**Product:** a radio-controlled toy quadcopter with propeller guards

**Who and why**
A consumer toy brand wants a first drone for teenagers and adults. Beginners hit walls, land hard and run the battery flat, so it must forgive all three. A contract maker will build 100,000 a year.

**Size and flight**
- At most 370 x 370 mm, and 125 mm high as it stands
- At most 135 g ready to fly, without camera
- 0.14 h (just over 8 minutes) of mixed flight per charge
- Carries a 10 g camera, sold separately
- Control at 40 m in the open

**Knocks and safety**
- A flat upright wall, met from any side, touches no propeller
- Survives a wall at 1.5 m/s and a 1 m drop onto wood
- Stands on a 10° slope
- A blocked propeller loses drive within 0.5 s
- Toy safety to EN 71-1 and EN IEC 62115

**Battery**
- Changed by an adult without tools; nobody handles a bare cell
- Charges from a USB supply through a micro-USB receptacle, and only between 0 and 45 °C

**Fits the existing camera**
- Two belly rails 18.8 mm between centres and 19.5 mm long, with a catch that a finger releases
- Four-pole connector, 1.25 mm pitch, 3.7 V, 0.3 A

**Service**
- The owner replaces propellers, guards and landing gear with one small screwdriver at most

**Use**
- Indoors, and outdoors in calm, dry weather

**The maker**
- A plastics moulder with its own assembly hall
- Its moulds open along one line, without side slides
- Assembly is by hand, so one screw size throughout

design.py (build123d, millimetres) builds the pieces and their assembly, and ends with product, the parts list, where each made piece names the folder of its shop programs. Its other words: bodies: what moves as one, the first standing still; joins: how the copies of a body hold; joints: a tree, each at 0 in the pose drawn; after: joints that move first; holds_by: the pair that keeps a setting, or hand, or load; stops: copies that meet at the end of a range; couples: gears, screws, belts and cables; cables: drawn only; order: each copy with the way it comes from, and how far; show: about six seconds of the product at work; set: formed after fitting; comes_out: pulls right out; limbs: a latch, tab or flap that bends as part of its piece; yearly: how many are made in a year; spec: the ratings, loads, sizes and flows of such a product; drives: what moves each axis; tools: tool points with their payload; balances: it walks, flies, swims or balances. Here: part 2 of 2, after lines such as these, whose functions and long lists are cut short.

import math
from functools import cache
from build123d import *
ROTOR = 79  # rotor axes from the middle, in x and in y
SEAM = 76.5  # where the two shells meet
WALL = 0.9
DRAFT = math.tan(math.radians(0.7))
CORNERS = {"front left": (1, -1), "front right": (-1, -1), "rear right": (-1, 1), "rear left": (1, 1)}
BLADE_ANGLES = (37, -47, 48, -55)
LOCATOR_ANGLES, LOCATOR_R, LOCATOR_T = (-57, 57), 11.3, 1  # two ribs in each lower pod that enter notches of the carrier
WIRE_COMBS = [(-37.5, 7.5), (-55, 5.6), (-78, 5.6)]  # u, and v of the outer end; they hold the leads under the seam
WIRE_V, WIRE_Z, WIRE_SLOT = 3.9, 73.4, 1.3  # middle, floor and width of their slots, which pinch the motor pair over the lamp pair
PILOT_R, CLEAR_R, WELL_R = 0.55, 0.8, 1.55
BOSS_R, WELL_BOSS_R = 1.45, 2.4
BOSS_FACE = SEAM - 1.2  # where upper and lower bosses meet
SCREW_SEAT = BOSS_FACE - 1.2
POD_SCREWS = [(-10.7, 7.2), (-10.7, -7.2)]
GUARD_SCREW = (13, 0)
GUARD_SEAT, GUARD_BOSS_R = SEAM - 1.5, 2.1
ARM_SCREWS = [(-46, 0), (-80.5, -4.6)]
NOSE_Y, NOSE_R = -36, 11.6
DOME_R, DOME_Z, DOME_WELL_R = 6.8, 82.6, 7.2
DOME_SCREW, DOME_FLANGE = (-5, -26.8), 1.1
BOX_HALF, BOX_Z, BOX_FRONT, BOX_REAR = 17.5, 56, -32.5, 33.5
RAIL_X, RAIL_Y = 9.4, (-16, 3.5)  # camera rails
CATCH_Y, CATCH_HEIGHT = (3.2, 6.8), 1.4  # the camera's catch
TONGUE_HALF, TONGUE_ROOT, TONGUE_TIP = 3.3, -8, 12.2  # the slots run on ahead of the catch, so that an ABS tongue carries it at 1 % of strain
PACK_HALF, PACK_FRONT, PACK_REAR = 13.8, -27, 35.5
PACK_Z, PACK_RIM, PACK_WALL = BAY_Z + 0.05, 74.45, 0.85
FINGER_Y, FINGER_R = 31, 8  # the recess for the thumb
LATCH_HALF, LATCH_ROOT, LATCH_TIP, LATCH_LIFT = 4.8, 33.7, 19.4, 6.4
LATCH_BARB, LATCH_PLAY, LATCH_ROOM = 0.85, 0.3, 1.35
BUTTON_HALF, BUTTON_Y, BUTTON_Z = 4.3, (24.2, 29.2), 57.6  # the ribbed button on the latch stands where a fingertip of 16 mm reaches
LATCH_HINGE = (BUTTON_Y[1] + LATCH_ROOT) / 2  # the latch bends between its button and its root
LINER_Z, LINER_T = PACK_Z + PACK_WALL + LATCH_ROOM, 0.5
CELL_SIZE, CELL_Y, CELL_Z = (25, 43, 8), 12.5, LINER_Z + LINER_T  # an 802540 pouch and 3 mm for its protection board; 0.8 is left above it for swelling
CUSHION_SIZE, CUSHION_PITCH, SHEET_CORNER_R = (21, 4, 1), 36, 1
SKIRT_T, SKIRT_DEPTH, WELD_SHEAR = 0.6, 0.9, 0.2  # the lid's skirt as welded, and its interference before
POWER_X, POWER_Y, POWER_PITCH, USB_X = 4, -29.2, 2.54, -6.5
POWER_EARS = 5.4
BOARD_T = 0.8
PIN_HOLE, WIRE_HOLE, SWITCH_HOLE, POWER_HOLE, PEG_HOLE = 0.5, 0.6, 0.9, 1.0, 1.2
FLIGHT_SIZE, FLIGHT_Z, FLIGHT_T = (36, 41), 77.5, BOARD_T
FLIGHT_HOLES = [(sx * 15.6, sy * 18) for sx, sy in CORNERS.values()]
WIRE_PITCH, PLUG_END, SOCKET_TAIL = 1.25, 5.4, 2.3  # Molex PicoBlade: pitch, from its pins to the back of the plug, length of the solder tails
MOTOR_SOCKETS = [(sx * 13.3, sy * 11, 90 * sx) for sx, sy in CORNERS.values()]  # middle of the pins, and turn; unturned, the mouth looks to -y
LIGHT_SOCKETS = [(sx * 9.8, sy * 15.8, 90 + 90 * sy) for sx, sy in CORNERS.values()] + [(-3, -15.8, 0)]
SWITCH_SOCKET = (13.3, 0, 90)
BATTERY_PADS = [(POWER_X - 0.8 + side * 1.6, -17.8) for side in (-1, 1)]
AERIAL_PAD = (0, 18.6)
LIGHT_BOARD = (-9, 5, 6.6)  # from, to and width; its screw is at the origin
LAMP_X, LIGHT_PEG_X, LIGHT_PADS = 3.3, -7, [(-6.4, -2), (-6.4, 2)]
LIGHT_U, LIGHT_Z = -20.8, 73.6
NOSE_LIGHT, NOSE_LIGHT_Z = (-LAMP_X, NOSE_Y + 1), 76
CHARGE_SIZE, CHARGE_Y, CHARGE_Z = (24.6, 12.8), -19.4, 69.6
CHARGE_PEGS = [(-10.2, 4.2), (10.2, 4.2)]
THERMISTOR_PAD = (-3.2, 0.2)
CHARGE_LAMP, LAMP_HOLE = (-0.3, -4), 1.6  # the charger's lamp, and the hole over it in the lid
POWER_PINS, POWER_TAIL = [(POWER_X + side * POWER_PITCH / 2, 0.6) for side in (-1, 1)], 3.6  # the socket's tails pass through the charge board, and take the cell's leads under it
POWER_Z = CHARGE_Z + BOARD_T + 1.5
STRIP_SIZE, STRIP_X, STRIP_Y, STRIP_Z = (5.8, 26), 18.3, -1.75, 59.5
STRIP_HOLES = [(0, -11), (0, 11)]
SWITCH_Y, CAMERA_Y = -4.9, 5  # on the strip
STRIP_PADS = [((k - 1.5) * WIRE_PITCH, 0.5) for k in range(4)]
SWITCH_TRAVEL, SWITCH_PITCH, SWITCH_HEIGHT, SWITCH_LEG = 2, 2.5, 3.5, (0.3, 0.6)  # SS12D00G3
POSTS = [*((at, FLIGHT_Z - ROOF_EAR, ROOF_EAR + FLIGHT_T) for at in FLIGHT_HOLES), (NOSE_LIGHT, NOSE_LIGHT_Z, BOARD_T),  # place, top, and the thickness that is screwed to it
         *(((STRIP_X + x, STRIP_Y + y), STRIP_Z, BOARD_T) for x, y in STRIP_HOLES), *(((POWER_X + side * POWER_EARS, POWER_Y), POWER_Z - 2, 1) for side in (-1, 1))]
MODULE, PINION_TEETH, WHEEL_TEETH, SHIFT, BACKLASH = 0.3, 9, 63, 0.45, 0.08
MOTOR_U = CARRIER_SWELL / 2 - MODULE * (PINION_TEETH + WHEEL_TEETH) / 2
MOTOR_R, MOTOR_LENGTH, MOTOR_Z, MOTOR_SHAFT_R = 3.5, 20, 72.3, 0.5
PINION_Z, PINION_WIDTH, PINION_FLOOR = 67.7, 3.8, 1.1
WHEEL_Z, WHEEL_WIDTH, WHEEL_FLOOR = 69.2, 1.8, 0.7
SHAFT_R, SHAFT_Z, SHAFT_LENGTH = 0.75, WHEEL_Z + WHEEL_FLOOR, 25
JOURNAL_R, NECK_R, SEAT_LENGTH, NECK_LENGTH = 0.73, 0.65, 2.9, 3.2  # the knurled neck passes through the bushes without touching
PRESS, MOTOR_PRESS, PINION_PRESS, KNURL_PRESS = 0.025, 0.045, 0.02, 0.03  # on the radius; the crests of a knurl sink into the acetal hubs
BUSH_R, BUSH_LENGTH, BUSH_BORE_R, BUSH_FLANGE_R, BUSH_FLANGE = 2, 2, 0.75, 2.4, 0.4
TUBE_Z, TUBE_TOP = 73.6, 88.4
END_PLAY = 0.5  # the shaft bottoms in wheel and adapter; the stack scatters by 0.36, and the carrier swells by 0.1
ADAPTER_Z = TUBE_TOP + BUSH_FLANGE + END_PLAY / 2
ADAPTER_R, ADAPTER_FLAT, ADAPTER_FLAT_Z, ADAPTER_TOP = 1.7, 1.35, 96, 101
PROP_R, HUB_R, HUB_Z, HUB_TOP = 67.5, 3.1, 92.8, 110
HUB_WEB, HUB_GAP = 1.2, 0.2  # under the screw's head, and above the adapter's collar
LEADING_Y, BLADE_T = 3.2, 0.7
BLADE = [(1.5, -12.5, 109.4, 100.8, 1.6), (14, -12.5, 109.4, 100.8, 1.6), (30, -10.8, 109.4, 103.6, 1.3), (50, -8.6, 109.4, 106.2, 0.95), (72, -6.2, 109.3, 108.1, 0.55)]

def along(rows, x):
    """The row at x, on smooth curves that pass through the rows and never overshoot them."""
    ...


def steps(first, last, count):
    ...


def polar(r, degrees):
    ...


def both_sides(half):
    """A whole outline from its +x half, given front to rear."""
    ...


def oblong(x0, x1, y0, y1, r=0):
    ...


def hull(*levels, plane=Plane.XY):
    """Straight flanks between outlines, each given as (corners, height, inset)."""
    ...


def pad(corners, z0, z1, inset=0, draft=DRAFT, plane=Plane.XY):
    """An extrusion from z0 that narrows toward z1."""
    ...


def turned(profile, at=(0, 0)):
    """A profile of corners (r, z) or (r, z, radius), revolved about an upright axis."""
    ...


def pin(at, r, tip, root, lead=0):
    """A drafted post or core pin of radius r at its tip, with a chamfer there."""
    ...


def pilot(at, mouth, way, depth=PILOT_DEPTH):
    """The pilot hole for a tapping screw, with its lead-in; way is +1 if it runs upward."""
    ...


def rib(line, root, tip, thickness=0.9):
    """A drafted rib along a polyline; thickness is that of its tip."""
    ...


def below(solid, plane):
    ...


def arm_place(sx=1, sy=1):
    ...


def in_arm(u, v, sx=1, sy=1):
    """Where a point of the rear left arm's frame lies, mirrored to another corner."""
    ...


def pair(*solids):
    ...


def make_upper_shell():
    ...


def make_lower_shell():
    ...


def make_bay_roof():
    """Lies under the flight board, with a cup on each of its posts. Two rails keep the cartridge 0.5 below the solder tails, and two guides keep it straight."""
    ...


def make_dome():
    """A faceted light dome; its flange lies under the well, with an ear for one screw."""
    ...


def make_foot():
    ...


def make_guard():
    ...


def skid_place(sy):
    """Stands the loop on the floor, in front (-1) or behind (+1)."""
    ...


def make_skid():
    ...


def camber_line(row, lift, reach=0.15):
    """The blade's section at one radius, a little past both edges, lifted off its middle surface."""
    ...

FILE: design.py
def make_propeller_ccw():
    """Turns anticlockwise, seen from above."""
    sections = []
    for row in (along(BLADE, x) for x in steps(BLADE[0][0], BLADE[-1][0], 10)):
        back, face = camber_line(row, BLADE_T / 2), camber_line(row, -BLADE_T / 2)
        sections.append(Wire([back, Edge.make_line(back @ 1, face @ 1), face, Edge.make_line(face @ 0, back @ 0)]))
    root = BLADE[1]
    plan = [(1.6, -1.6), (root[0], root[1], 0.6), (PROP_R + 0.6, along(BLADE, PROP_R)[1], 3.5), (PROP_R, LEADING_Y, 2), (6, LEADING_Y), (1.6, 2.4)]
    blade = Solid.make_loft(sections) & pad(plan, 98, 112, draft=0)
    socket = ADAPTER_R + 0.04
    with BuildPart() as propeller:
        add(turned([(0, HUB_Z), (2.5, HUB_Z), (2.65, 105.5), (HUB_R, 107.2), (HUB_R, HUB_TOP, 0.7), (0, HUB_TOP)]))
        add([blade, blade.mirror(Plane.YZ).mirror(Plane.XZ)])
        add(pin((0, 0), WELL_R, ADAPTER_TOP + HUB_WEB, HUB_TOP + 1), mode=Mode.SUBTRACT)
        add(pin((0, 0), CLEAR_R, ADAPTER_TOP - 0.5, ADAPTER_TOP + 2), mode=Mode.SUBTRACT)
        add(turned([(0, HUB_Z - 1), (socket + 0.25, HUB_Z - 1), (socket + 0.2, HUB_Z), (socket + 0.04, HUB_Z + 0.3), (socket, ADAPTER_TOP), (0, ADAPTER_TOP)])
            - pad(oblong(ADAPTER_FLAT + 0.04, 3, -2, 2), ADAPTER_TOP + 1, ADAPTER_FLAT_Z + 0.2), mode=Mode.SUBTRACT)  # D socket
    return propeller.part


def make_propeller_cw():
    with BuildPart() as propeller:
        add(make_propeller_ccw())
        mirror(about=Plane.XZ, mode=Mode.REPLACE)
    return propeller.part


def teeth(count, shift, addendum, thinner=0):
    """The outline of an involute spur gear with a tooth on +x; inside the base circle the flanks run in to the root."""
    pitch_r, pressure = MODULE * count / 2, math.radians(20)
    base_r, tip_r, root_r = pitch_r * math.cos(pressure), pitch_r + MODULE * (addendum + shift), pitch_r - MODULE * (1.4 - shift)
    involute = lambda a: math.tan(a) - a
    at_pitch = (MODULE * (math.pi / 2 + 2 * shift * math.tan(pressure)) - thinner) / (2 * pitch_r)
    half = lambda r: math.degrees(at_pitch + involute(pressure) - involute(math.acos(min(base_r / r, 1))))
    start = max(base_r, root_r + 0.05)
    radii, edges = (start, (start + tip_r) / 2, tip_r), []
    for middle in steps(0, 360, count)[:-1]:
        rising, falling = ([polar(r, middle + side * half(r)) for r in radii[::-side]] for side in (-1, 1))
        first, last, following = (polar(root_r, middle + a) for a in (-half(start), half(start), 360 / count - half(start)))
        edges += [Edge.make_line(first, rising[0]), Edge.make_three_point_arc(*rising), Edge.make_line(rising[-1], falling[0]), Edge.make_three_point_arc(*falling),
                  Edge.make_line(falling[-1], last), Edge.make_line(last, following)]
    return Face(Wire(edges))


def bore(r, mouth, end, lead=0.2):
    """A straight seat with a lead-in at its mouth."""
    way = math.copysign(1, end - mouth)
    return turned([(0, mouth - way), (r + lead, mouth - way), (r + lead, mouth), (r, mouth + way * lead * 1.5), (r, end), (0, end)])


def make_pinion():
    """Nylon, which runs well on the acetal wheel, and bears the stretch that a plain motor shaft needs for its grip."""
    with BuildPart() as pinion:
        extrude(teeth(PINION_TEETH, SHIFT, 0.9), PINION_WIDTH, (0, 0, 1))
        add(bore(MOTOR_SHAFT_R - PINION_PRESS, PINION_WIDTH, PINION_FLOOR, 0.12), mode=Mode.SUBTRACT)  # the shaft bottoms in it
    return pinion.part


def make_wheel():
    hub_top = TUBE_Z - BUSH_FLANGE - END_PLAY / 2 - WHEEL_Z
    with BuildPart() as wheel:
        extrude(teeth(WHEEL_TEETH, -SHIFT, 1.1, BACKLASH), WHEEL_WIDTH, (0, 0, 1))
        add(turned([(1, 0.85), (8, 0.85), (8.05, WHEEL_WIDTH + 0.1), (1, WHEEL_WIDTH + 0.1)]), mode=Mode.SUBTRACT)  # leaves a web
        add(pin((0, 0), 1.7, hub_top, 0.4, 0.2))
        with PolarLocations(5, 5):
            Hole(1.8)
        add(bore(SHAFT_R - KNURL_PRESS, hub_top, WHEEL_FLOOR, 0.15), mode=Mode.SUBTRACT)
    return wheel.part


def shaft_profile(journal):
    """From the wheel's end up: its seat, the journal of that radius, and the neck for the adapter."""
    neck = SHAFT_LENGTH - NECK_LENGTH
    step = [(SHAFT_R, SEAT_LENGTH), (journal, SEAT_LENGTH)] if journal < SHAFT_R else []
    return [(0, 0), (SHAFT_R - 0.2, 0), (SHAFT_R, 0.2), *step, (journal, neck - 2 * (journal - NECK_R)), (NECK_R, neck), (NECK_R, SHAFT_LENGTH - 0.15), (NECK_R - 0.15, SHAFT_LENGTH), (0, SHAFT_LENGTH)]


def make_rotor_shaft():
    """Knurled on seat and neck, hardened, and ground between them."""
    with BuildPart() as shaft:
        with BuildSketch(Plane.XZ):
            Polygon(*shaft_profile(JOURNAL_R), align=None)
        revolve(axis=Axis.Z)
    return shaft.part


def make_bush():
    """Oil-filled sintered bush 1.5 x 4 x 2; the flange lies under z = 0."""
    with BuildPart() as bush:
        with BuildSketch(Plane.XZ):
            Polygon((BUSH_BORE_R, -BUSH_FLANGE), (BUSH_FLANGE_R, -BUSH_FLANGE), (BUSH_FLANGE_R, 0), (BUSH_R, 0), (BUSH_R, BUSH_LENGTH - 0.3), (BUSH_R - 0.2, BUSH_LENGTH),
                    (BUSH_BORE_R + 0.15, BUSH_LENGTH), (BUSH_BORE_R, BUSH_LENGTH - 0.15), align=None)
        revolve(axis=Axis.Z)
    return bush.part


def make_adapter():
    """Centred by the shaft's journal and pressed on its neck; its flat drives the propeller."""
    collar, top, floor = HUB_Z - HUB_GAP - ADAPTER_Z, ADAPTER_TOP - ADAPTER_Z, SHAFT_Z + SHAFT_LENGTH - ADAPTER_Z
    with BuildPart() as adapter:
        add(turned([(0, 0), (2.1, 0), (2.15, collar), (ADAPTER_R + 0.03, collar), (ADAPTER_R - 0.04, top - 0.3), (ADAPTER_R - 0.3, top), (0, top)]))
        add(pad(oblong(ADAPTER_FLAT - 0.04, 3, -2, 2), top + 0.1, ADAPTER_FLAT_Z - ADAPTER_Z), mode=Mode.SUBTRACT)
        add([bore(JOURNAL_R, 0, floor - NECK_LENGTH + 0.1), bore(NECK_R - KNURL_PRESS, floor - NECK_LENGTH + 0.1, floor, 0.08)], mode=Mode.SUBTRACT)
        add(pilot((0, 0), top, -1), mode=Mode.SUBTRACT)
    return adapter.part


def make_carrier():
    """Holds motor and rotor shaft side by side; its plate is located in the lower shell by three notches, clamped at the two pod screws, and lies under the root of the guard."""
    lip, top, seat = MOTOR_Z - 0.8, 82, MOTOR_R - MOTOR_PRESS
    with BuildPart() as carrier:
        with BuildSketch(Plane.XY.offset(BOSS_FACE)):
            Circle(12.7)
            Polygon((-8, -7.4), (-8, 7.4), (-11, 7.4), (-14.4, 5.4), (-14.4, -5.4), (-11, -7.4), align=None)
            for first, last in ((-128, -62), (-52, -5), (5, 52), (62, 128)):
                add(Face(Wire([Edge.make_three_point_arc(*(polar(10.2, a) for a in steps(first, last, 2))), Edge.make_line(polar(10.2, last), polar(4.4, last - 6)),
                               Edge.make_three_point_arc(*(polar(4.4, a) for a in steps(last - 6, first + 6, 2))), Edge.make_line(polar(4.4, first + 6), polar(10.2, first))])), mode=Mode.SUBTRACT)
            with Locations(*POD_SCREWS):
                Circle(BOSS_R + 0.1, mode=Mode.SUBTRACT)
            with Locations(GUARD_SCREW):
                Circle(GUARD_BOSS_R + 0.1, mode=Mode.SUBTRACT)
            with Locations(*(Location(polar(LOCATOR_R + 0.9, angle), angle) for angle in LOCATOR_ANGLES)):
                Rectangle(2, LOCATOR_T + 0.12, mode=Mode.SUBTRACT)
        extrude(amount=SEAM - BOSS_FACE)
        add(turned([(0, lip), (MOTOR_R + 0.75, lip), (MOTOR_R + 0.85, (BOSS_FACE + SEAM) / 2), (MOTOR_R + 0.75, top), (0, top)], (MOTOR_U, 0)))
        add([pin((0, 0), BUSH_R + 0.75, TUBE_TOP, SEAM - 0.5), pin((0, 0), BUSH_R + 0.8, TUBE_Z, SEAM - 0.6)])
        add(rib([(MOTOR_U + MOTOR_R, 0), (-BUSH_R, 0)], SEAM - 0.5, top - 0.3, 0.8))
        add(below(rib([(BUSH_R, 0), (9.8, 0)], SEAM - 0.5, 84, 0.7), Plane((9.8, 0, SEAM + 0.2), z_dir=(0.9, 0, 1))))  # gusset
        clip = [rib([(MOTOR_U - 3.85, v), (MOTOR_U - 5.15, v)], (BOSS_FACE + SEAM) / 2, top + 5, 0.6) for v in (-WIRE_SLOT / 2 - 0.38, WIRE_SLOT / 2 + 0.38)]
        add([below(jaw, Plane((MOTOR_U - 4.5, 0, top + 5), z_dir=(-1, 0, 0.5))) for jaw in clip])  # two jaws hold the motor's leads upright, and lead the cap over them
        add(turned([(0, lip - 1), (2.3, lip - 1), (2.3, MOTOR_Z), (seat, MOTOR_Z), (seat, MOTOR_Z + 2.8), (seat + 0.1, top - 0.4), (seat + 0.3, top + 0.1), (0, top + 0.1)], (MOTOR_U, 0)), mode=Mode.SUBTRACT)
        add([bore(BUSH_R - PRESS, TUBE_Z, TUBE_Z + BUSH_LENGTH + 0.1, 0.15), bore(BUSH_R - PRESS, TUBE_TOP, TUBE_TOP - BUSH_LENGTH - 0.1, 0.15), pin((0, 0), 1.65, TUBE_Z + 1, TUBE_TOP - 1)], mode=Mode.SUBTRACT)
        crest = lambda r, half, z: (oblong(r, seat + 0.4, -half, half), z, 0)
        steady = hull(crest(seat + 0.01, 0.4, MOTOR_Z + 2), crest(seat + 0.01, 0.3, top - 1.2), crest(seat + 0.2, 0.28, top - 0.6))
        with Locations((MOTOR_U, 0)), PolarLocations(0, 3, 60):
            add(steady)  # three ribs steady the motor above its seat
    return carrier.part


def make_motor():
    """Coreless 7 x 20 can, shaft down, with two solder tags on its end cap."""
    with BuildPart() as motor:
        add(turned([(0, -0.5), (1.2, -0.5), (1.2, 0), (MOTOR_R, 0, 0.4), (MOTOR_R, MOTOR_LENGTH, 0.2), (0, MOTOR_LENGTH)]))
        with Locations((-0.8, -1.2, MOTOR_LENGTH + 0.3), (-0.8, 1.2, MOTOR_LENGTH + 0.3)):
            Box(1.2, 0.8, 0.7)
        add(turned([(0, -1), (MOTOR_SHAFT_R + 0.02, -1), (MOTOR_SHAFT_R + 0.02, MOTOR_LENGTH - 2), (0, MOTOR_LENGTH - 2)]), mode=Mode.SUBTRACT)
    return motor.part


def make_motor_shaft():
    tip = PINION_Z + PINION_FLOOR - MOTOR_Z
    with BuildPart() as shaft:
        add(turned([(0, tip), (MOTOR_SHAFT_R, tip, 0.1), (MOTOR_SHAFT_R, MOTOR_LENGTH - 2.05), (0, MOTOR_LENGTH - 2.05)]))
    return shaft.part


# ---------------------------------------------------------------- battery cartridge
PACK_PLAN = oblong(-PACK_HALF, PACK_HALF, PACK_FRONT, PACK_REAR, 1.2)
BUTTON_PLAN = both_sides([(BUTTON_HALF, BUTTON_Y[0], 2), (BUTTON_HALF, BUTTON_Y[1], 1.2)])
PACK_NOTCHES = [(USB_X, 4.2), (POWER_X, 2.9)]  # for the micro-USB receptacle and the power socket


@cache
def tray_hollow():
    floor = PACK_Z + PACK_WALL
    rests = [(x, CHARGE_Y + y) for x, y in CHARGE_PEGS]
    with BuildPart() as hollow:
        add(pad(PACK_PLAN, PACK_RIM + 1, floor, PACK_WALL - DRAFT))
        add([pad(oblong(x - half, x + half, PACK_FRONT - 0.5, PACK_FRONT + 2), PACK_RIM + 0.9, CHARGE_Z + BOARD_T - 0.2) for x, half in PACK_NOTCHES])
        add(pair(*(rib([(x, CELL_Y - CELL_SIZE[1] / 2 - 0.5), (x, PACK_REAR)], PACK_Z, LINER_Z, 0.7) for x in (6.8, 10.6)),
                 rib([(6, CELL_Y - CELL_SIZE[1] / 2 - 0.8), (PACK_HALF, CELL_Y - CELL_SIZE[1] / 2 - 0.8)], PACK_Z, CELL_Z + CELL_SIZE[2] - 1),
                 rib([(10.2, PACK_FRONT), (10.2, PACK_FRONT + 2.2)], PACK_Z, CHARGE_Z),
                 rib([(8, CHARGE_Y + CHARGE_SIZE[1] / 2 + 0.15), (8, CELL_Y - CELL_SIZE[1] / 2 - 0.6)], PACK_Z, CHARGE_Z + BOARD_T + 0.3)), mode=Mode.SUBTRACT)  # bed for the liner, stop for the cell, rests and stops for the board
        add([turned([(0, PACK_Z), (1.2, PACK_Z), (1.1, CHARGE_Z), (0.55, CHARGE_Z), (0.55, CHARGE_Z + 1), (0.35, CHARGE_Z + 1.2), (0, CHARGE_Z + 1.2)], at) for at in rests], mode=Mode.SUBTRACT)
        add(pad(BUTTON_PLAN, floor + 0.2, BUTTON_Z + 0.8, 0.8, 0.04))  # cores out the button
    return hollow.part


@cache
def tray_outside():
    catch = FINGER_Y - FINGER_R - WALL - 0.1 - LATCH_PLAY
    barb = [(LATCH_TIP + 0.1, PACK_Z + 0.3), (LATCH_TIP + 0.1, PACK_Z), (catch - 0.4, PACK_Z - LATCH_BARB), (catch, PACK_Z - LATCH_BARB), (catch, PACK_Z + 0.3)]
    with BuildPart() as outside:
        add(pad(PACK_PLAN, PACK_RIM, PACK_Z))
        add(pad(oblong(-FINGER_R + 0.2, FINGER_R - 0.2, PACK_REAR - 1.7, PACK_REAR - 0.2), PACK_Z + 0.3, BOX_Z + 0.4))  # pull tab
        add(pad(barb, -1.5, 1.5, draft=0, plane=Plane.YZ))
        add(pad(BUTTON_PLAN, PACK_Z + 0.3, BUTTON_Z, 0, 0.04))
        add([rib([(-half, y), (half, y)], BUTTON_Z + 0.3, BUTTON_Z - 0.4, 0.6) for y, half in zip(steps(BUTTON_Y[0] + 0.9, BUTTON_Y[1] - 0.8, 2), (2.4, 2.9, 3.3))])  # ribs on the button
    return outside.part


def tray_windows():
    side, tip = LATCH_HALF + 0.5, LATCH_TIP - 0.5
    return [rib([(-side, LATCH_ROOT), (-side, tip), (side, tip), (side, LATCH_ROOT)], PACK_Z - 1.5, PACK_Z + PACK_WALL + 0.2, 0.95),
            pad(oblong(-6, 6, -7, 10.5, 1.2), PACK_Z - 0.5, PACK_Z + PACK_WALL + 0.2),  # frees the latch; shows the cell's label
            *pair(pad(oblong(PACK_HALF - 0.55, PACK_HALF + 1, 16.5, 22.5), PACK_Z - 0.5, PACK_Z + 0.5)),  # a notch in each lower edge
            *(pin(at, 0.6, PACK_Z + 0.25, PACK_Z - 0.5) for at in ((0, -12.5), (-10.6, 27.5)))]  # dimples


def make_battery_tray():
    with BuildPart() as tray:
        add(tray_outside())
        add(tray_hollow(), mode=Mode.SUBTRACT)
        add(tray_windows(), mode=Mode.SUBTRACT)
    return tray.part


def battery_lid(shear):
    """The lid with its skirt, which before welding is wider than the tray's opening by shear all round, and has a lead-in. Two pins keep the board down."""
    depth, outer = SKIRT_DEPTH * SKIRT_T / (SKIRT_T + shear) + shear / 5, PACK_WALL - shear
    with BuildPart() as lid:
        add(hull((PACK_PLAN, PACK_RIM + 0.3, outer), (PACK_PLAN, PACK_RIM - depth + 0.3, outer + 0.01), (PACK_PLAN, PACK_RIM - depth, PACK_WALL + 0.02)))
        add(pad(PACK_PLAN, PACK_RIM - depth - 0.1, PACK_RIM + 0.4, PACK_WALL + SKIRT_T), mode=Mode.SUBTRACT)
        add(hull((PACK_PLAN, PACK_RIM, 0), (PACK_PLAN, PACK_RIM + 0.5, 0.02), (PACK_PLAN, PACK_RIM + PACK_WALL, 0.35)))
        add(pair(pin((10.2, CHARGE_Y + 1.6), 0.8, CHARGE_Z + BOARD_T + 0.1, PACK_RIM + 0.3, 0.2)))
        with Locations((CHARGE_LAMP[0], CHARGE_Y + CHARGE_LAMP[1], PACK_RIM + PACK_WALL)):
            Hole(LAMP_HOLE / 2)
    return lid.part


def make_battery_lid():
    """As welded: the skirt has sheared into the tray's wall all round, until the lid met the rim."""
    return battery_lid(0)


def sheet_pad(width, length, thickness):
    with BuildPart() as sheet:
        with BuildSketch():
            RectangleRounded(width, length, SHEET_CORNER_R)
        extrude(amount=thickness)
    return sheet.part


def make_cell_liner():
    """Clear film under the whole pouch: it spreads the load of the ribs and of the latch's tip, and shuts the label's window."""
    return sheet_pad(*CELL_SIZE[:2], LINER_T)


def make_cell_cushion():
    """Self-adhesive foam on each end of the pouch, squeezed by the lid; the middle is free to swell."""
    return sheet_pad(*CUSHION_SIZE)


def make_cell():
    with BuildPart() as cell:
        Box(*CELL_SIZE, align=(Align.CENTER, Align.CENTER, Align.MIN))
        fillet(cell.edges().filter_by(Axis.Y), 1.5)
    return cell.part


def pin_row(x, y, turn, count, pitch=WIRE_PITCH):
    return [(x + dx, y + dy) for dx, dy in (polar((k - (count - 1) / 2) * pitch, turn) for k in range(count))]


def bare_board(x0, x1, y0, y1, thickness, *holes):
    """A board with round corners; holes are (diameter, places)."""
    with BuildPart() as board:
        with BuildSketch():
            with Locations(((x0 + x1) / 2, (y0 + y1) / 2)):
                RectangleRounded(x1 - x0, y1 - y0, 1)
            for d, places in holes:
                with Locations(*places):
                    Circle(d / 2, mode=Mode.SUBTRACT)
        extrude(amount=thickness)
    return board.part


def centred(size):
    return -size[0] / 2, size[0] / 2, -size[1] / 2, size[1] / 2


def make_flight_board():
    pins = [p for at in MOTOR_SOCKETS + LIGHT_SOCKETS for p in pin_row(*at, 2)] + pin_row(*SWITCH_SOCKET, 4)
    return bare_board(*centred(FLIGHT_SIZE), FLIGHT_T, (2 * CLEAR_R, FLIGHT_HOLES), (PIN_HOLE, pins), (POWER_HOLE, BATTERY_PADS), (WIRE_HOLE, [AERIAL_PAD]))


def make_light_board():
    first, last, width = LIGHT_BOARD
    return bare_board(first, last, -width / 2, width / 2, BOARD_T, (2 * CLEAR_R, [(0, 0)]), (PEG_HOLE, [(LIGHT_PEG_X, 0)]), (WIRE_HOLE, LIGHT_PADS))


def make_charge_board():
    return bare_board(*centred(CHARGE_SIZE), BOARD_T, (PEG_HOLE, CHARGE_PEGS), (POWER_HOLE, POWER_PINS), (WIRE_HOLE, [THERMISTOR_PAD]))


def make_switch_board():
    return bare_board(*centred(STRIP_SIZE), BOARD_T, (2 * CLEAR_R, STRIP_HOLES), (WIRE_HOLE, STRIP_PADS), (SWITCH_HOLE, pin_row(0, SWITCH_Y, 90, 3, SWITCH_PITCH)), (PIN_HOLE, pin_row(0, CAMERA_Y, 90, 4)))


def legs(places, d, length):
    return [turned([(0, 0.2), (d / 2, 0.2), (d / 2, -length), (0, -length)], at) for at in places]


def plug_nose(poles, grip=0):
    """The keyed part of a Molex PicoBlade plug that enters its socket."""
    half = poles * WIRE_PITCH / 2 + 0.4 + grip
    return pad(both_sides([(half, 0.4), (half, 3.1), (0.5, 3.1), (0.5, 2.7)]), 1, 4.45, draft=0, plane=Plane.XZ)


def make_socket(poles):
    """Molex PicoBlade 53048, side entry."""
    half = poles * WIRE_PITCH / 2 + 0.875
    with BuildPart() as socket:
        add(pad(oblong(-half, half, -4.45, 1.05), 0, 3.5, draft=0))
        add(plug_nose(poles), mode=Mode.SUBTRACT)
        add(legs(pin_row(0, 0, 0, poles), PIN_HOLE - 0.1, SOCKET_TAIL))
    return socket.part


def make_plug(poles):
    """Molex PicoBlade 51021."""
    half = poles * WIRE_PITCH / 2 + 0.875
    with BuildPart() as plug:
        add(plug_nose(poles, PRESS))
        add(pad(oblong(-half, half, -PLUG_END, -4.45), 0.3, 3.3, draft=0))
    return plug.part


def make_camera_socket():
    """Molex PicoBlade 53047, four poles, open downward."""
    with BuildPart() as socket:
        add(pad(oblong(-1.6, 1.6, -3.4, 3.4), 0, 4.2, draft=0))
        add(pad(oblong(-1.1, 1.1, -2.9, 2.9), 1, 5, draft=0), mode=Mode.SUBTRACT)
        add([turned([(0, -SOCKET_TAIL), (0.2, -SOCKET_TAIL), (0.2, 3.4), (0, 3.4)], at) for at in pin_row(0, 0, 90, 4)])
    return socket.part


def make_switch():
    with BuildPart() as switch:
        Box(3.7, 8.5, SWITCH_HEIGHT, align=(Align.CENTER, Align.CENTER, Align.MIN))
        with Locations((0, 0, SWITCH_HEIGHT - 0.5)):
            Box(1.6, 1.5 + SWITCH_TRAVEL, 1.2, mode=Mode.SUBTRACT)
        with Locations((0, 0, SWITCH_HEIGHT - 1.5)):
            Box(2.7, 4 + SWITCH_TRAVEL, 1.3, mode=Mode.SUBTRACT)
        with Locations(*pin_row(0, 0, 90, 3, SWITCH_PITCH)):
            Box(*SWITCH_LEG, 1.8, align=(Align.CENTER, Align.CENTER, Align.MAX))  # flat stamped legs
    return switch.part


def make_switch_knob():
    with BuildPart() as knob:
        with Locations((0, 0, SWITCH_HEIGHT - 1.5)):
            Box(2.6, 4, 1.2)
        with Locations((0, 0, SWITCH_HEIGHT + 1)):
            Box(1.5, 1.5, 4)
    return knob.part


def power_blades(length):
    return [pad(oblong(x - 0.25, x + 0.25, POWER_Y, POWER_Y + length), POWER_Z - 0.8, POWER_Z + 0.8, draft=0) for x, _ in pin_row(POWER_X, 0, 0, 2, POWER_PITCH)]


def make_power_plug():
    """Two blades on a flange, screwed down at the front of the bay; the leads are soldered to its tags."""
    with BuildPart() as plug:
        with BuildSketch(Plane.XY.offset(POWER_Z - 2)):
            with Locations((POWER_X, POWER_Y)):
                SlotCenterToCenter(2 * POWER_EARS, 3.4)
                with GridLocations(2 * POWER_EARS, 1, 2, 1):
                    Circle(CLEAR_R, mode=Mode.SUBTRACT)
        extrude(amount=1)
        with Locations((POWER_X, POWER_Y, POWER_Z + 0.25)):
            Box(6, 3.4, 3.5)
        add(power_blades(6.5))
        add([pin(at, 0.5, POWER_Z + 3.2, POWER_Z) for at in pin_row(POWER_X, POWER_Y, 0, 2, POWER_PITCH)])
    return plug.part


def make_power_socket():
    top = CHARGE_Z + BOARD_T
    with BuildPart() as socket:
        add(pad(oblong(POWER_X - 2.7, POWER_X + 2.7, PACK_FRONT + 0.2, CHARGE_Y + POWER_PINS[0][1] + 1), top, top + 3, draft=0))
        add(power_blades(7), mode=Mode.SUBTRACT)
        add([Pos(0, CHARGE_Y, top) * leg for leg in legs(POWER_PINS, POWER_HOLE - 0.2, POWER_TAIL)])
    return socket.part


def make_screw(length):
    """Pan-head tapping screw 1.4 with a cross recess; the shank points to -z."""
    with BuildPart() as screw:
        add(turned([(0, -length), (0.15, -length), (0.7, 1.1 - length), (0.7, 0), (1.35, 0), (1.35, 0.67), (0.95, 1.15), (0, 1.15)]))
        add([hull((oblong(-a, a, -b, b), 1.2, 0), (oblong(-min(a, 0.3), min(a, 0.3), -min(b, 0.3), min(b, 0.3)), 0.4, 0)) for a, b in ((0.8, 0.17), (0.17, 0.8))], mode=Mode.SUBTRACT)
    return screw.part


# ---------------------------------------------------------------- wiring
def lead(d, colour, *way, body="frame"):
    """A wire through (point, direction) pairs."""
    return {"d": d, "finish": f"{colour} plastic", "through": [[body, [round(c, 2) for c in at], [round(c, 3) for c in Vector(to).normalized()]] for at, to in way]}


def arm_leads(sx, sy):
    """The motor pair and the lamp pair of one arm. The motor pair runs down the carrier's clip; in the three combs it lies over the lamp pair."""
    arm = lambda u, v, z, du, dv, dz: ((*in_arm(u, v, sx, sy), z), (sx * (du - dv), sy * (du + dv), dz * math.sqrt(2)))
    body = lambda x, y, z, dx, dy, dz: ((sx * x, sy * y, z), (sx * dx, sy * dy, dz))
    combed = lambda v, z: [arm(u, WIRE_V + v, WIRE_Z + z, -1, 0, 0) for u in (WIRE_COMBS[0][0] + 0.8, WIRE_COMBS[1][0], WIRE_COMBS[2][0] - 0.8)]
    plug_z, top = FLIGHT_Z + FLIGHT_T + 1.8, MOTOR_Z + MOTOR_LENGTH + 0.7
    (motor_x, motor_y, _), (light_x, light_y, _) = MOTOR_SOCKETS[3], LIGHT_SOCKETS[3]
    colours = ("red", "blue") if sx * sy < 0 else ("white", "black")  # plus first
    leads = []
    for side, colour in zip((-1, 1), colours):  # plus goes to opposite tags in mirrored arms, so neighbours turn against each other
        v, pole = side * 0.3, side * sx * sy
        leads.append(lead(0.7, colour, arm(MOTOR_U - 1.4, side * 1.2, top, -1, 0, 0), arm(MOTOR_U - 2.2, side * 1.1, top, -1, -side * 0.2, 0), arm(MOTOR_U - 4.7, v, top - 2.5, 0, 0, -1),
                          arm(MOTOR_U - 4.7, v, 81.5, 0, 0, -1), arm(MOTOR_U - 7.8, v, 78.4, -1, 0, 0), arm(-29, 2 + v, 77.6, -1, 0.3, -0.25), *combed(v, 0.95),
                          body(20.4 - side * 0.35, 20.5, 77.6, 0.2, -1, 0.7), body(21.8 - pole * 0.3, 15, plug_z + side * 0.7, 0, -1, 0), body(motor_x + PLUG_END, motor_y + pole * WIRE_PITCH / 2, plug_z, -1, 0, 0)))
    for (x, y), side, colour in zip(LIGHT_PADS, (-1, 1), ("yellow", "black")[::-sx * sy]):
        leads.append(lead(0.5, colour, arm(LIGHT_U + x, y, LIGHT_Z + BOARD_T, 0, 0, 1), arm(LIGHT_U + x - 3, y * 0.7 + 1.1, 76.3, -1, 0.35 - side * 0.2, -0.15), *combed(side * 0.27, 0.3),
                          body(17.3, 24.8 + side * 0.3, 76.4, -0.6, 0, 1), body(13.4, 25.4 + side * 0.3, plug_z - 0.3 * side, -1, 0, 0.15), body(light_x + side * WIRE_PITCH / 2, light_y + PLUG_END, plug_z, 0, -1, 0)))
    return leads


def body_leads():
    up, down, board_top = (0, 0, 1), (0, 0, -1), FLIGHT_Z + FLIGHT_T
    plug_z, leads = board_top + 1.8, []
    for (x, y), (pad_x, pad_y), (cell_x, cell_y), colour in zip(pin_row(POWER_X, POWER_Y, 0, 2, POWER_PITCH), BATTERY_PADS, POWER_PINS, ("red", "black")):
        leads.append(lead(1.2, colour, ((x, y, POWER_Z + 3.2), up), (((x + pad_x) / 2, (y + pad_y) / 2 + 0.4, 82.8), (0, 1, 0)), ((pad_x, pad_y, board_top), down)))
        leads.append(lead(1.2, colour, ((cell_x, CELL_Y - CELL_SIZE[1] / 2, CELL_Z + 2), (0, -1, 0)), ((cell_x, CHARGE_Y + cell_y + 0.4, CELL_Z + 2), (0, -1, 0)), body="battery"))
    x, y = THERMISTOR_PAD
    leads.append(lead(0.5, "white", ((x, CELL_Y - CELL_SIZE[1] / 2, CELL_Z + 0.3), (0, -1, 0)), ((x, CHARGE_Y + y + 3.6, CELL_Z + 0.3), (0, -1, 0)), ((x, CHARGE_Y + y, CHARGE_Z), up), body="battery"))
    for (x, y), (pad_x, pad_y), colour in zip(pin_row(*SWITCH_SOCKET, 4), STRIP_PADS, ("red", "yellow", "white", "black")):
        leads.append(lead(0.5, colour, ((x + PLUG_END, y, plug_z), (1, 0, 0)), ((x + PLUG_END + 2.2, y, plug_z - 2.6), down), ((STRIP_X + pad_x, STRIP_Y + pad_y, STRIP_Z + BOARD_T), down)))
    for (x, y), (pad_x, pad_y), z, colour in zip(pin_row(*LIGHT_SOCKETS[4], 2), LIGHT_PADS, (80, 79), ("yellow", "black")):  # plus crosses above
        start = (NOSE_LIGHT[0] + pad_x, NOSE_LIGHT[1] + pad_y)
        leads.append(lead(0.5, colour, ((*start, NOSE_LIGHT_Z + BOARD_T), up), ((start[0] + 2.6, start[1] + 0.8, z), (1, 0.4, 0)), ((x, -28, z - 0.5), (0, 1, 0)), ((x, y - PLUG_END, plug_z), (0, 1, 0))))
    return [*leads, lead(0.6, "grey", ((*AERIAL_PAD, board_top), up), ((0, AERIAL_PAD[1] + 8, 88), (0, 1, 0)), ((0, AERIAL_PAD[1] + 24, 85), (0, 1, -0.3)))]  # the last is the 31 mm aerial, whose end is free


if __name__ == "__main__":
    arms = [arm_place(*corner) for corner in CORNERS.values()]
    hubs = [Location((sx * ROTOR, sy * ROTOR, 0), (0, 0, angle)) for (sx, sy), angle in zip(CORNERS.values(), BLADE_ANGLES)]
    flip = Rot(180, 0, 0)
    on_flight = lambda x, y, turn: Location((x, y, FLIGHT_Z + FLIGHT_T), (0, 0, turn))
    under_strip = lambda y: Pos(STRIP_X, STRIP_Y + y, STRIP_Z) * Rot(0, 180, 0)
    shell_screws = [in_arm(*at, *corner) for corner in CORNERS.values() for at in POD_SCREWS + ARM_SCREWS]
    guard, foot, skid, propeller_cw, propeller_ccw = make_guard(), make_foot(), make_skid(), make_propeller_cw(), make_propeller_ccw()
    carrier, bush, wheel, pinion, shaft, adapter = make_carrier(), make_bush(), make_wheel(), make_pinion(), make_rotor_shaft(), make_adapter()
    motor, motor_shaft, light_board, socket, plug = make_motor(), make_motor_shaft(), make_light_board(), make_socket(2), make_plug(2)

    screw, cushion = make_screw(5), make_cell_cushion()
    assembly = Compound(children=[
        Location() * make_lower_shell(),  # Lower shell-1
        Location() * make_upper_shell(),  # Upper shell-1
        Location((0, NOSE_Y, DOME_Z)) * make_dome(),  # Dome-1
        *[place * guard for place in arms],  # Guard
        *[place * foot for place in arms],  # Foot
        *[skid_place(sy) * skid for sy in (-1, 1)],  # Skid
        *[place * propeller_cw for place in hubs[0::2]],  # Propeller CW
        *[place * propeller_ccw for place in hubs[1::2]],  # Propeller CCW
        *[place * carrier for place in arms],  # Carrier
        *[place * end * bush for place in arms for end in (Pos(0, 0, TUBE_Z), Pos(0, 0, TUBE_TOP) * flip)],  # Bush
        *[place * Pos(MOTOR_U, 0, MOTOR_Z) * motor for place in arms],  # Motor
        *[place * Pos(MOTOR_U, 0, MOTOR_Z) * motor_shaft for place in arms],  # Motor shaft
        *[place * Pos(MOTOR_U, 0, PINION_Z) * pinion for place in arms],  # Pinion
        *[place * Pos(0, 0, WHEEL_Z) * wheel for place in arms],  # Main gear
        *[place * Pos(0, 0, SHAFT_Z) * shaft for place in hubs],  # Rotor shaft
        *[place * Pos(0, 0, ADAPTER_Z) * adapter for place in hubs],  # Propeller adapter
        Location() * make_bay_roof(),  # Bay roof-1
        Location((0, 0, FLIGHT_Z)) * make_flight_board(),  # Flight board-1
        *[on_flight(*at) * socket for at in MOTOR_SOCKETS + LIGHT_SOCKETS],  # Socket
        *[on_flight(*at) * plug for at in MOTOR_SOCKETS + LIGHT_SOCKETS],  # Plug
        on_flight(*SWITCH_SOCKET) * make_socket(4),  # Wide socket-1
        on_flight(*SWITCH_SOCKET) * make_plug(4),  # Wide plug-1
        *[place * Pos(LIGHT_U, 0, LIGHT_Z + BOARD_T) * flip * light_board for place in arms[:2]],  # White light board
        Location((*NOSE_LIGHT, NOSE_LIGHT_Z)) * light_board,  # White light board-3
        *[place * Pos(LIGHT_U, 0, LIGHT_Z + BOARD_T) * flip * light_board for place in arms[2:]],  # Red light board
        Location((STRIP_X, STRIP_Y, STRIP_Z)) * make_switch_board(),  # Switch board-1
        under_strip(SWITCH_Y) * make_switch(),  # Power switch-1
        under_strip(SWITCH_Y - SWITCH_TRAVEL / 2) * make_switch_knob(),  # Switch knob-1
        under_strip(CAMERA_Y) * make_camera_socket(),  # Camera socket-1
        Location() * make_power_plug(),  # Power plug-1
        Location() * make_battery_tray(),  # Battery tray-1
        Location() * make_battery_lid(),  # Battery lid-1
        Location((0, CELL_Y, LINER_Z)) * make_cell_liner(),  # Cell liner-1
        Location((0, CELL_Y, CELL_Z)) * make_cell(),  # Cell-1
        *[Pos(0, CELL_Y + side * CUSHION_PITCH / 2, CELL_Z + CELL_SIZE[2]) * cushion for side in (-1, 1)],  # Cell cushion
        Location((0, CHARGE_Y, CHARGE_Z)) * make_charge_board(),  # Charge board-1
        Location() * make_power_socket(),  # Power socket-1
        *[Pos(*at, SCREW_SEAT) * flip * screw for at in shell_screws],  # Shell screw
        *[Pos(*at, z + thickness) * screw for at, z, thickness in POSTS],  # Board screw
        Pos(*DOME_SCREW, DOME_Z - DOME_FLANGE) * flip * screw,  # Dome screw-1
        *[place * Pos(0, 0, ADAPTER_TOP + HUB_WEB) * screw for place in hubs],  # Propeller screw
        *[place * Pos(LIGHT_U, 0, LIGHT_Z + BOARD_T) * screw for place in arms],  # Lamp screw
        *[place * Pos(*GUARD_SCREW, GUARD_SEAT) * flip * screw for place in arms],  # Guard screw
    ])

UP, DOWN = [0, 0, 1], [0, 0, -1]
DRIVES = list(enumerate(CORNERS, 1))
PROPELLERS = ["Propeller CW-1", "Propeller CCW-1", "Propeller CW-2", "Propeller CCW-2"]
RATIO = WHEEL_TEETH / PINION_TEETH
MOTOR = "coreless brushed DC motor 7 x 20, 3.7 V, 0.6 mN m continuous, 1 mN m peak at 1.7 A and 36000 rpm, plain shaft 1 mm"
MOTOR_RATED, MOTOR_PEAK, MOTOR_RPM, GEAR_EFFICIENCY = 0.0006, 0.001, 36000, 0.85
SWITCH = "slide switch SS12D00G3, 0.5 A 50 V"


def copies(name, first, last=None):
    return [f"{name}-{k}" for k in range(first, (last or first) + 1)]


def put(what, way=None, travel=20):
    return {"put": [what] if isinstance(what, str) else what, **({"from": way, "travel": travel} if way else {})}


def made(folder, material, finish):
    return {"folder": folder, "material": material, "finish": finish}


def bought(name, material, finish, grams):
    return {"bought": name, "material": material, "finish": finish, "grams": grams}


def spin(turns):
    return {name: 360 * turns * sx * sy for name, (sx, sy) in CORNERS.items()}


product = {
    "name": "Toy quadcopter with propeller guards",
    "yearly": 100000,
    "pieces": {
        "Lower shell": made("lower_shell", "ABS", "#2a2b2b plastic"),
        "Upper shell": made("upper_shell", "ABS", "#d81f1a plastic"),
        "Dome": made("dome", "PC", "clear"),
        "Guard": made("guard", "PP", "black plastic"),
        "Foot": made("foot", "PP", "#9a8a68 clear plastic"),
        "Skid": made("skid", "PP", "#2a2b2b plastic"),
        "Propeller CW": made("propeller_cw", "PP", "black plastic"),
        "Propeller CCW": made("propeller_ccw", "PP", "black plastic"),
        "Carrier": made("carrier", "PA6", "white plastic"),
        "Pinion": made("pinion", "PA6", "white plastic"),
        "Main gear": made("main_gear", "acetal (POM)", "white plastic"),
        "Rotor shaft": made("rotor_shaft", "stainless steel 420", "stainless steel"),
        "Propeller adapter": made("adapter", "acetal (POM)", "white plastic"),
        "Bay roof": made("bay_roof", "ABS", "#2a2b2b plastic"),
        "Battery tray": made("battery_tray", "PP", "#2a2b2b plastic"),
        "Battery lid": {**made("battery_lid", "PP", "#2a2b2b plastic"), "set": True},
        "Cell liner": made("cell_liner", "PC", "clear"),
        "Cell cushion": made("cell_cushion", "foam", "black foam"),
        "Flight board": made("flight_board", "FR4", "green plastic"),
        "White light board": made("white_light_board", "FR4", "green plastic"),
        "Red light board": made("red_light_board", "FR4", "green plastic"),
        "Switch board": made("switch_board", "FR4", "green plastic"),
        "Charge board": made("charge_board", "FR4", "green plastic"),
        "Motor": bought(MOTOR, "steel", "nickel", 3.2),
        "Motor shaft": bought(MOTOR, "steel", "steel", 0.13),
        "Bush": bought("flanged plain bush 1.5 x 4 x 2, oil-filled sintered bronze", "sintered bronze", "bronze", 0.19),
        "Cell": bought("lithium-polymer cell 802540, 3.7 V 600 mAh 25C, 43 long with its protection circuit and 10k thermistor, three leads", "lithium polymer", "silver", 15),
        "Socket": bought("Molex PicoBlade 53048-0210 socket, 2 poles, 2.5 A", "PA6", "ivory plastic", 0.06),
        "Plug": bought("Molex PicoBlade 51021-0200 plug, 2 poles, 2 A on 28 AWG", "PA6", "white plastic", 0.04),
        "Wide socket": bought("Molex PicoBlade 53048-0410 socket, 4 poles, 1 A", "PA6", "ivory plastic", 0.1),
        "Wide plug": bought("Molex PicoBlade 51021-0400 plug, 4 poles, 1 A", "PA6", "white plastic", 0.07),
        "Camera socket": bought("Molex PicoBlade 53047-0410 socket, 4 poles, 1 A", "PA6", "ivory plastic", 0.1),
        "Power switch": bought(SWITCH, "steel", "nickel", 0.25),
        "Switch knob": bought(SWITCH, "PA6", "black plastic", 0.03),
        "Power plug": bought("blade battery connector, 2 poles at 2.54, 8 A, flanged plug", "PA6", "black plastic", 0.25),
        "Power socket": bought("blade battery connector, 2 poles at 2.54, 8 A, board socket", "PA6", "black plastic", 0.25),
        **{name: {"bought": "TAPPING 1.4x5"} for name in ("Shell screw", "Board screw", "Dome screw", "Propeller screw", "Lamp screw", "Guard screw")},
    },
    "bodies": {
        "frame": ["Lower shell-1"],
        **{f"{name} rotor": [f"Rotor shaft-{k}", f"Main gear-{k}", f"Propeller adapter-{k}", PROPELLERS[k - 1], f"Propeller screw-{k}"] for k, name in DRIVES},
        **{f"{name} armature": [f"Motor shaft-{k}", f"Pinion-{k}"] for k, name in DRIVES},
        "battery": ["Battery tray-1", "Battery lid-1", "Cell liner-1", "Cell-1", *copies("Cell cushion", 1, 2), "Charge board-1", "Power socket-1"],
        "knob": ["Switch knob-1"],
    },
    "joins": [
        *([f"{a}-{k}", f"{b}-{k}", "press"] for k, _ in DRIVES for a, b in (("Motor", "Carrier"), ("Pinion", "Motor shaft"), ("Main gear", "Rotor shaft"), ("Propeller adapter", "Rotor shaft"))),
        *([name, f"Carrier-{k}", "press"] for k, _ in DRIVES for name in copies("Bush", 2 * k - 1, 2 * k)),
        *([name, "Lower shell-1", "snap"] for name in copies("Foot", 1, 4) + copies("Skid", 1, 2)),
        *([name, "Flight board-1", "solder"] for name in copies("Socket", 1, 9) + ["Wide socket-1"]),
        *([a, b, "press"] for a, b in zip(copies("Plug", 1, 9) + ["Wide plug-1"], copies("Socket", 1, 9) + ["Wide socket-1"])),
        ["Power switch-1", "Switch board-1", "solder"], ["Camera socket-1", "Switch board-1", "solder"], ["Power socket-1", "Charge board-1", "solder"],
        ["Battery lid-1", "Battery tray-1", "weld"],  # ultrasonic, a shear joint
        *([name, "Cell-1", "glue"] for name in copies("Cell cushion", 1, 2)),
    ],
    "joints": [
        *({"name": name, "type": "hinge", "on": "frame", "moves": f"{name} rotor", "at": [*in_arm(0, 0, *corner), SEAM], "axis": UP} for name, corner in CORNERS.items()),
        *({"name": f"{name} motor", "type": "hinge", "on": "frame", "moves": f"{name} armature", "at": [*in_arm(MOTOR_U, 0, *corner), SEAM], "axis": UP} for name, corner in CORNERS.items()),
        {"name": "battery", "type": "slide", "on": "frame", "moves": "battery", "at": [0, 0, PACK_Z], "axis": [0, 1, 0], "range": [0, 60], "comes_out": True,
         "after": {"latch": LATCH_LIFT}, "holds_by": ["Battery tray-1", "Lower shell-1"]},
        {"name": "switch", "type": "slide", "on": "frame", "moves": "knob", "at": [STRIP_X, STRIP_Y + SWITCH_Y, STRIP_Z - SWITCH_HEIGHT], "axis": [0, 1, 0], "range": [0, SWITCH_TRAVEL],
         "holds_by": ["Switch knob-1", "Power switch-1"]},  # the detent is inside the switch
    ],
    # The latch's square barb catches 0.8 deep and lifts 1.1. Latch and camera catch bend along their length, and are taken to turn about one line
    "limbs": [{"name": "latch", "of": "Battery tray-1", "box": [[-LATCH_HALF - 0.4, LATCH_TIP - 0.4, BUTTON_Z - 0.6], [LATCH_HALF + 0.4, LATCH_HINGE, PACK_Z + PACK_WALL + 0.3]],
               "at": [0, LATCH_HINGE, PACK_Z + PACK_WALL / 2], "axis": [-1, 0, 0], "range": [0, LATCH_LIFT]},
              {"name": "camera catch", "of": "Lower shell-1", "box": [[-TONGUE_HALF - 0.4, TONGUE_ROOT, BOX_Z - CATCH_HEIGHT - 0.3], [TONGUE_HALF + 0.4, TONGUE_TIP + 0.4, BOX_Z + WALL + 0.3]],
               "at": [0, TONGUE_ROOT, BOX_Z + WALL / 2], "axis": [1, 0, 0], "range": [0, round(math.degrees(CATCH_HEIGHT / (CATCH_Y[1] - TONGUE_ROOT)), 1)]}],
    "stops": [{"joint": "switch", "at": at, "between": ["Switch knob-1", "Power switch-1"]} for at in (0, SWITCH_TRAVEL)]
    + [{"joint": "battery", "at": 0, "between": ["Battery tray-1", "Lower shell-1"]}],
    "couples": [{"follows": f"{name} motor", "drive": name, "ratio": -RATIO, "between": [f"Pinion-{k}", f"Main gear-{k}"]} for k, name in DRIVES],
    # Through 7 : 1 the motor gives 3.6 mN m for good and 6 at its peak. Hover asks 3.5 mN m at 4300 rpm (1 A), and 3.8 with the camera.
    # 5 mN m (1.4 A) turns the propeller at 5200 rpm for 42 gf, so thrust is 1.4 times the weight on a full cell and 1.2 on a half-empty one.
    "drives": [{"joint": name, "by": [f"Motor-{k}", f"Motor shaft-{k}"], "rated": round(MOTOR_RATED * RATIO * GEAR_EFFICIENCY, 5), "peak": round(MOTOR_PEAK * RATIO * GEAR_EFFICIENCY, 5),
                "speed": round(6 * MOTOR_RPM / RATIO), "brake": False} for k, name in DRIVES],
    "tools": [{"on": "Lower shell-1", "at": [0, sum(RAIL_Y) / 2, BOX_Z - 2], "payload_kg": 0.01}],  # the rails for the optional camera, which is not fitted
    "balances": True,
    # Rails
    #   VBAT   3.7 V, 7 A at full thrust: cell, two leads of 22 AWG (1.2 mm) soldered straight to the power socket's tails, power plug, two more such leads, flight board J1.
    #   VSW    3.7 V, 7 A: VBAT behind the main MOSFETs Q6 and Q7 (9.5 milliohm each at 2.5 V of gate drive). The slide switch pulls their gates down over the four-wire lead (J11), so off cuts motors and logic.
    #   VCAM   3.7 V, 0.3 A: VSW behind the resettable fuse F1 (holds 0.5 A, trips at 1 A), the only supply that can be touched from outside.
    #   +3V0   3.0 V, 30 mA: regulator U5 on VSW, for controller U1, radio U2 with its wire aerial, gyro and accelerometer U3, barometer U4.
    #   VBUS   5 V, 0.3 A: micro-USB on the cartridge, to the charger on the charge board. It reads the cell's thermistor over a third lead and charges from 0 to 45 C only;
    #          a red lamp under a hole in the lid shines while it does.
    # Loads
    #   Four motors, 1.7 A each: low-side MOSFETs Q1 to Q4 with freewheel diodes, sockets J2 to J5, one pair of 28 AWG (0.7 mm) along each arm.
    #   Each has a shunt (R12 to R15) on an ADC input of its own. A blocked rotor draws 3.5 A; above 2 A for 0.2 s the controller stops all four, by when the motor has warmed 2 K.
    #   Five lamps, 10 mA each: MOSFET Q5, sockets J6 to J10, one 0.5 mm pair along each arm and one to the nose.
    #   Camera socket, 0.3 A: VCAM, ground and a trigger, over the four-wire lead. There are no brakes or encoders.
    "cables": [*(wire for corner in CORNERS.values() for wire in arm_leads(*corner)), *body_leads()],
    "order": [
        *(step for k, _ in DRIVES for step in (
            {"group": f"motor {k}", "steps": [put([f"Motor-{k}", f"Motor shaft-{k}"]), put(f"Pinion-{k}", DOWN, 5)]},
            {"group": f"spindle {k}", "steps": [put(f"Main gear-{k}"), put(f"Rotor shaft-{k}", UP, 6)]},
            {"group": f"drive {k}", "steps": [put(f"Carrier-{k}"), put(f"Bush-{2 * k - 1}", DOWN, 6), put(f"Bush-{2 * k}", UP, 6), put(f"@motor {k}", UP, 22),
                                              put(f"@spindle {k}", DOWN, 28), put(f"Propeller adapter-{k}", UP, 8)]})),
        {"group": "switch strip", "steps": [put("Switch board-1"), put(["Power switch-1", "Switch knob-1"], DOWN, 5), put("Camera socket-1", DOWN, 5)]},
        {"group": "flight controller", "steps": [put("Flight board-1"), put(copies("Socket", 1, 9) + ["Wide socket-1"], UP, 5)]},
        {"group": "top", "steps": [put("Upper shell-1"), put("Dome-1", DOWN), put("Dome screw-1", DOWN, 15)]},
        {"group": "charger", "steps": [put("Charge board-1"), put("Power socket-1", UP, 5)]},
        {"group": "cartridge", "steps": [put("Battery tray-1"), put("Cell liner-1", UP, 12), put("Cell-1", UP, 12), put(copies("Cell cushion", 1, 2), UP, 5), put("@charger", UP, 10), put("Battery lid-1", UP, 8)]},
        put("Lower shell-1"),
        put(copies("White light board", 1, 3) + copies("Red light board", 1, 2), UP, 10),
        put("@switch strip", UP, 28),
        put("Power plug-1", UP, 12),
        put(copies("Lamp screw", 1, 4) + copies("Board screw", 5, 9), UP, 25),
        *(put(f"@drive {k}", UP, 12) for k, _ in DRIVES),
        put("Bay roof-1", UP, 15),
        put("@flight controller", UP, 8),
        put(copies("Board screw", 1, 4), UP, 10),
        *(put(name, [round(c) for c in (*polar(1, turn - 90), 0)], 4) for name, (_, _, turn) in zip(copies("Plug", 1, 9) + ["Wide plug-1"], MOTOR_SOCKETS + LIGHT_SOCKETS + [SWITCH_SOCKET])),
        put("@top", UP, 30),
        put(copies("Shell screw", 1, 16), DOWN, 45),
        *(put(f"Guard-{k}", [*CORNERS[name], 0], 12) for k, name in DRIVES),
        put(copies("Guard screw", 1, 4), DOWN, 15),
        put(copies("Foot", 1, 4), DOWN, 8),
        put(PROPELLERS, UP, 12),
        put(copies("Propeller screw", 1, 4), UP, 15),
        put(copies("Skid", 1, 2), DOWN, 12),
        put("@cartridge", [0, 1, 0], 80),
    ],
    "show": [
        {"move": {"switch": SWITCH_TRAVEL}, "seconds": 0.5},
        {"light": True, "seconds": 0.5},
        {"move": spin(1), "seconds": 1.5},
        {"move": spin(7), "seconds": 3.5, "steady": True},
    ],
    "spec": {"size": [330, 330, 110], "grams": 120, "volts": 3.7, "watts": 15, "run_hours": 0.14},
}
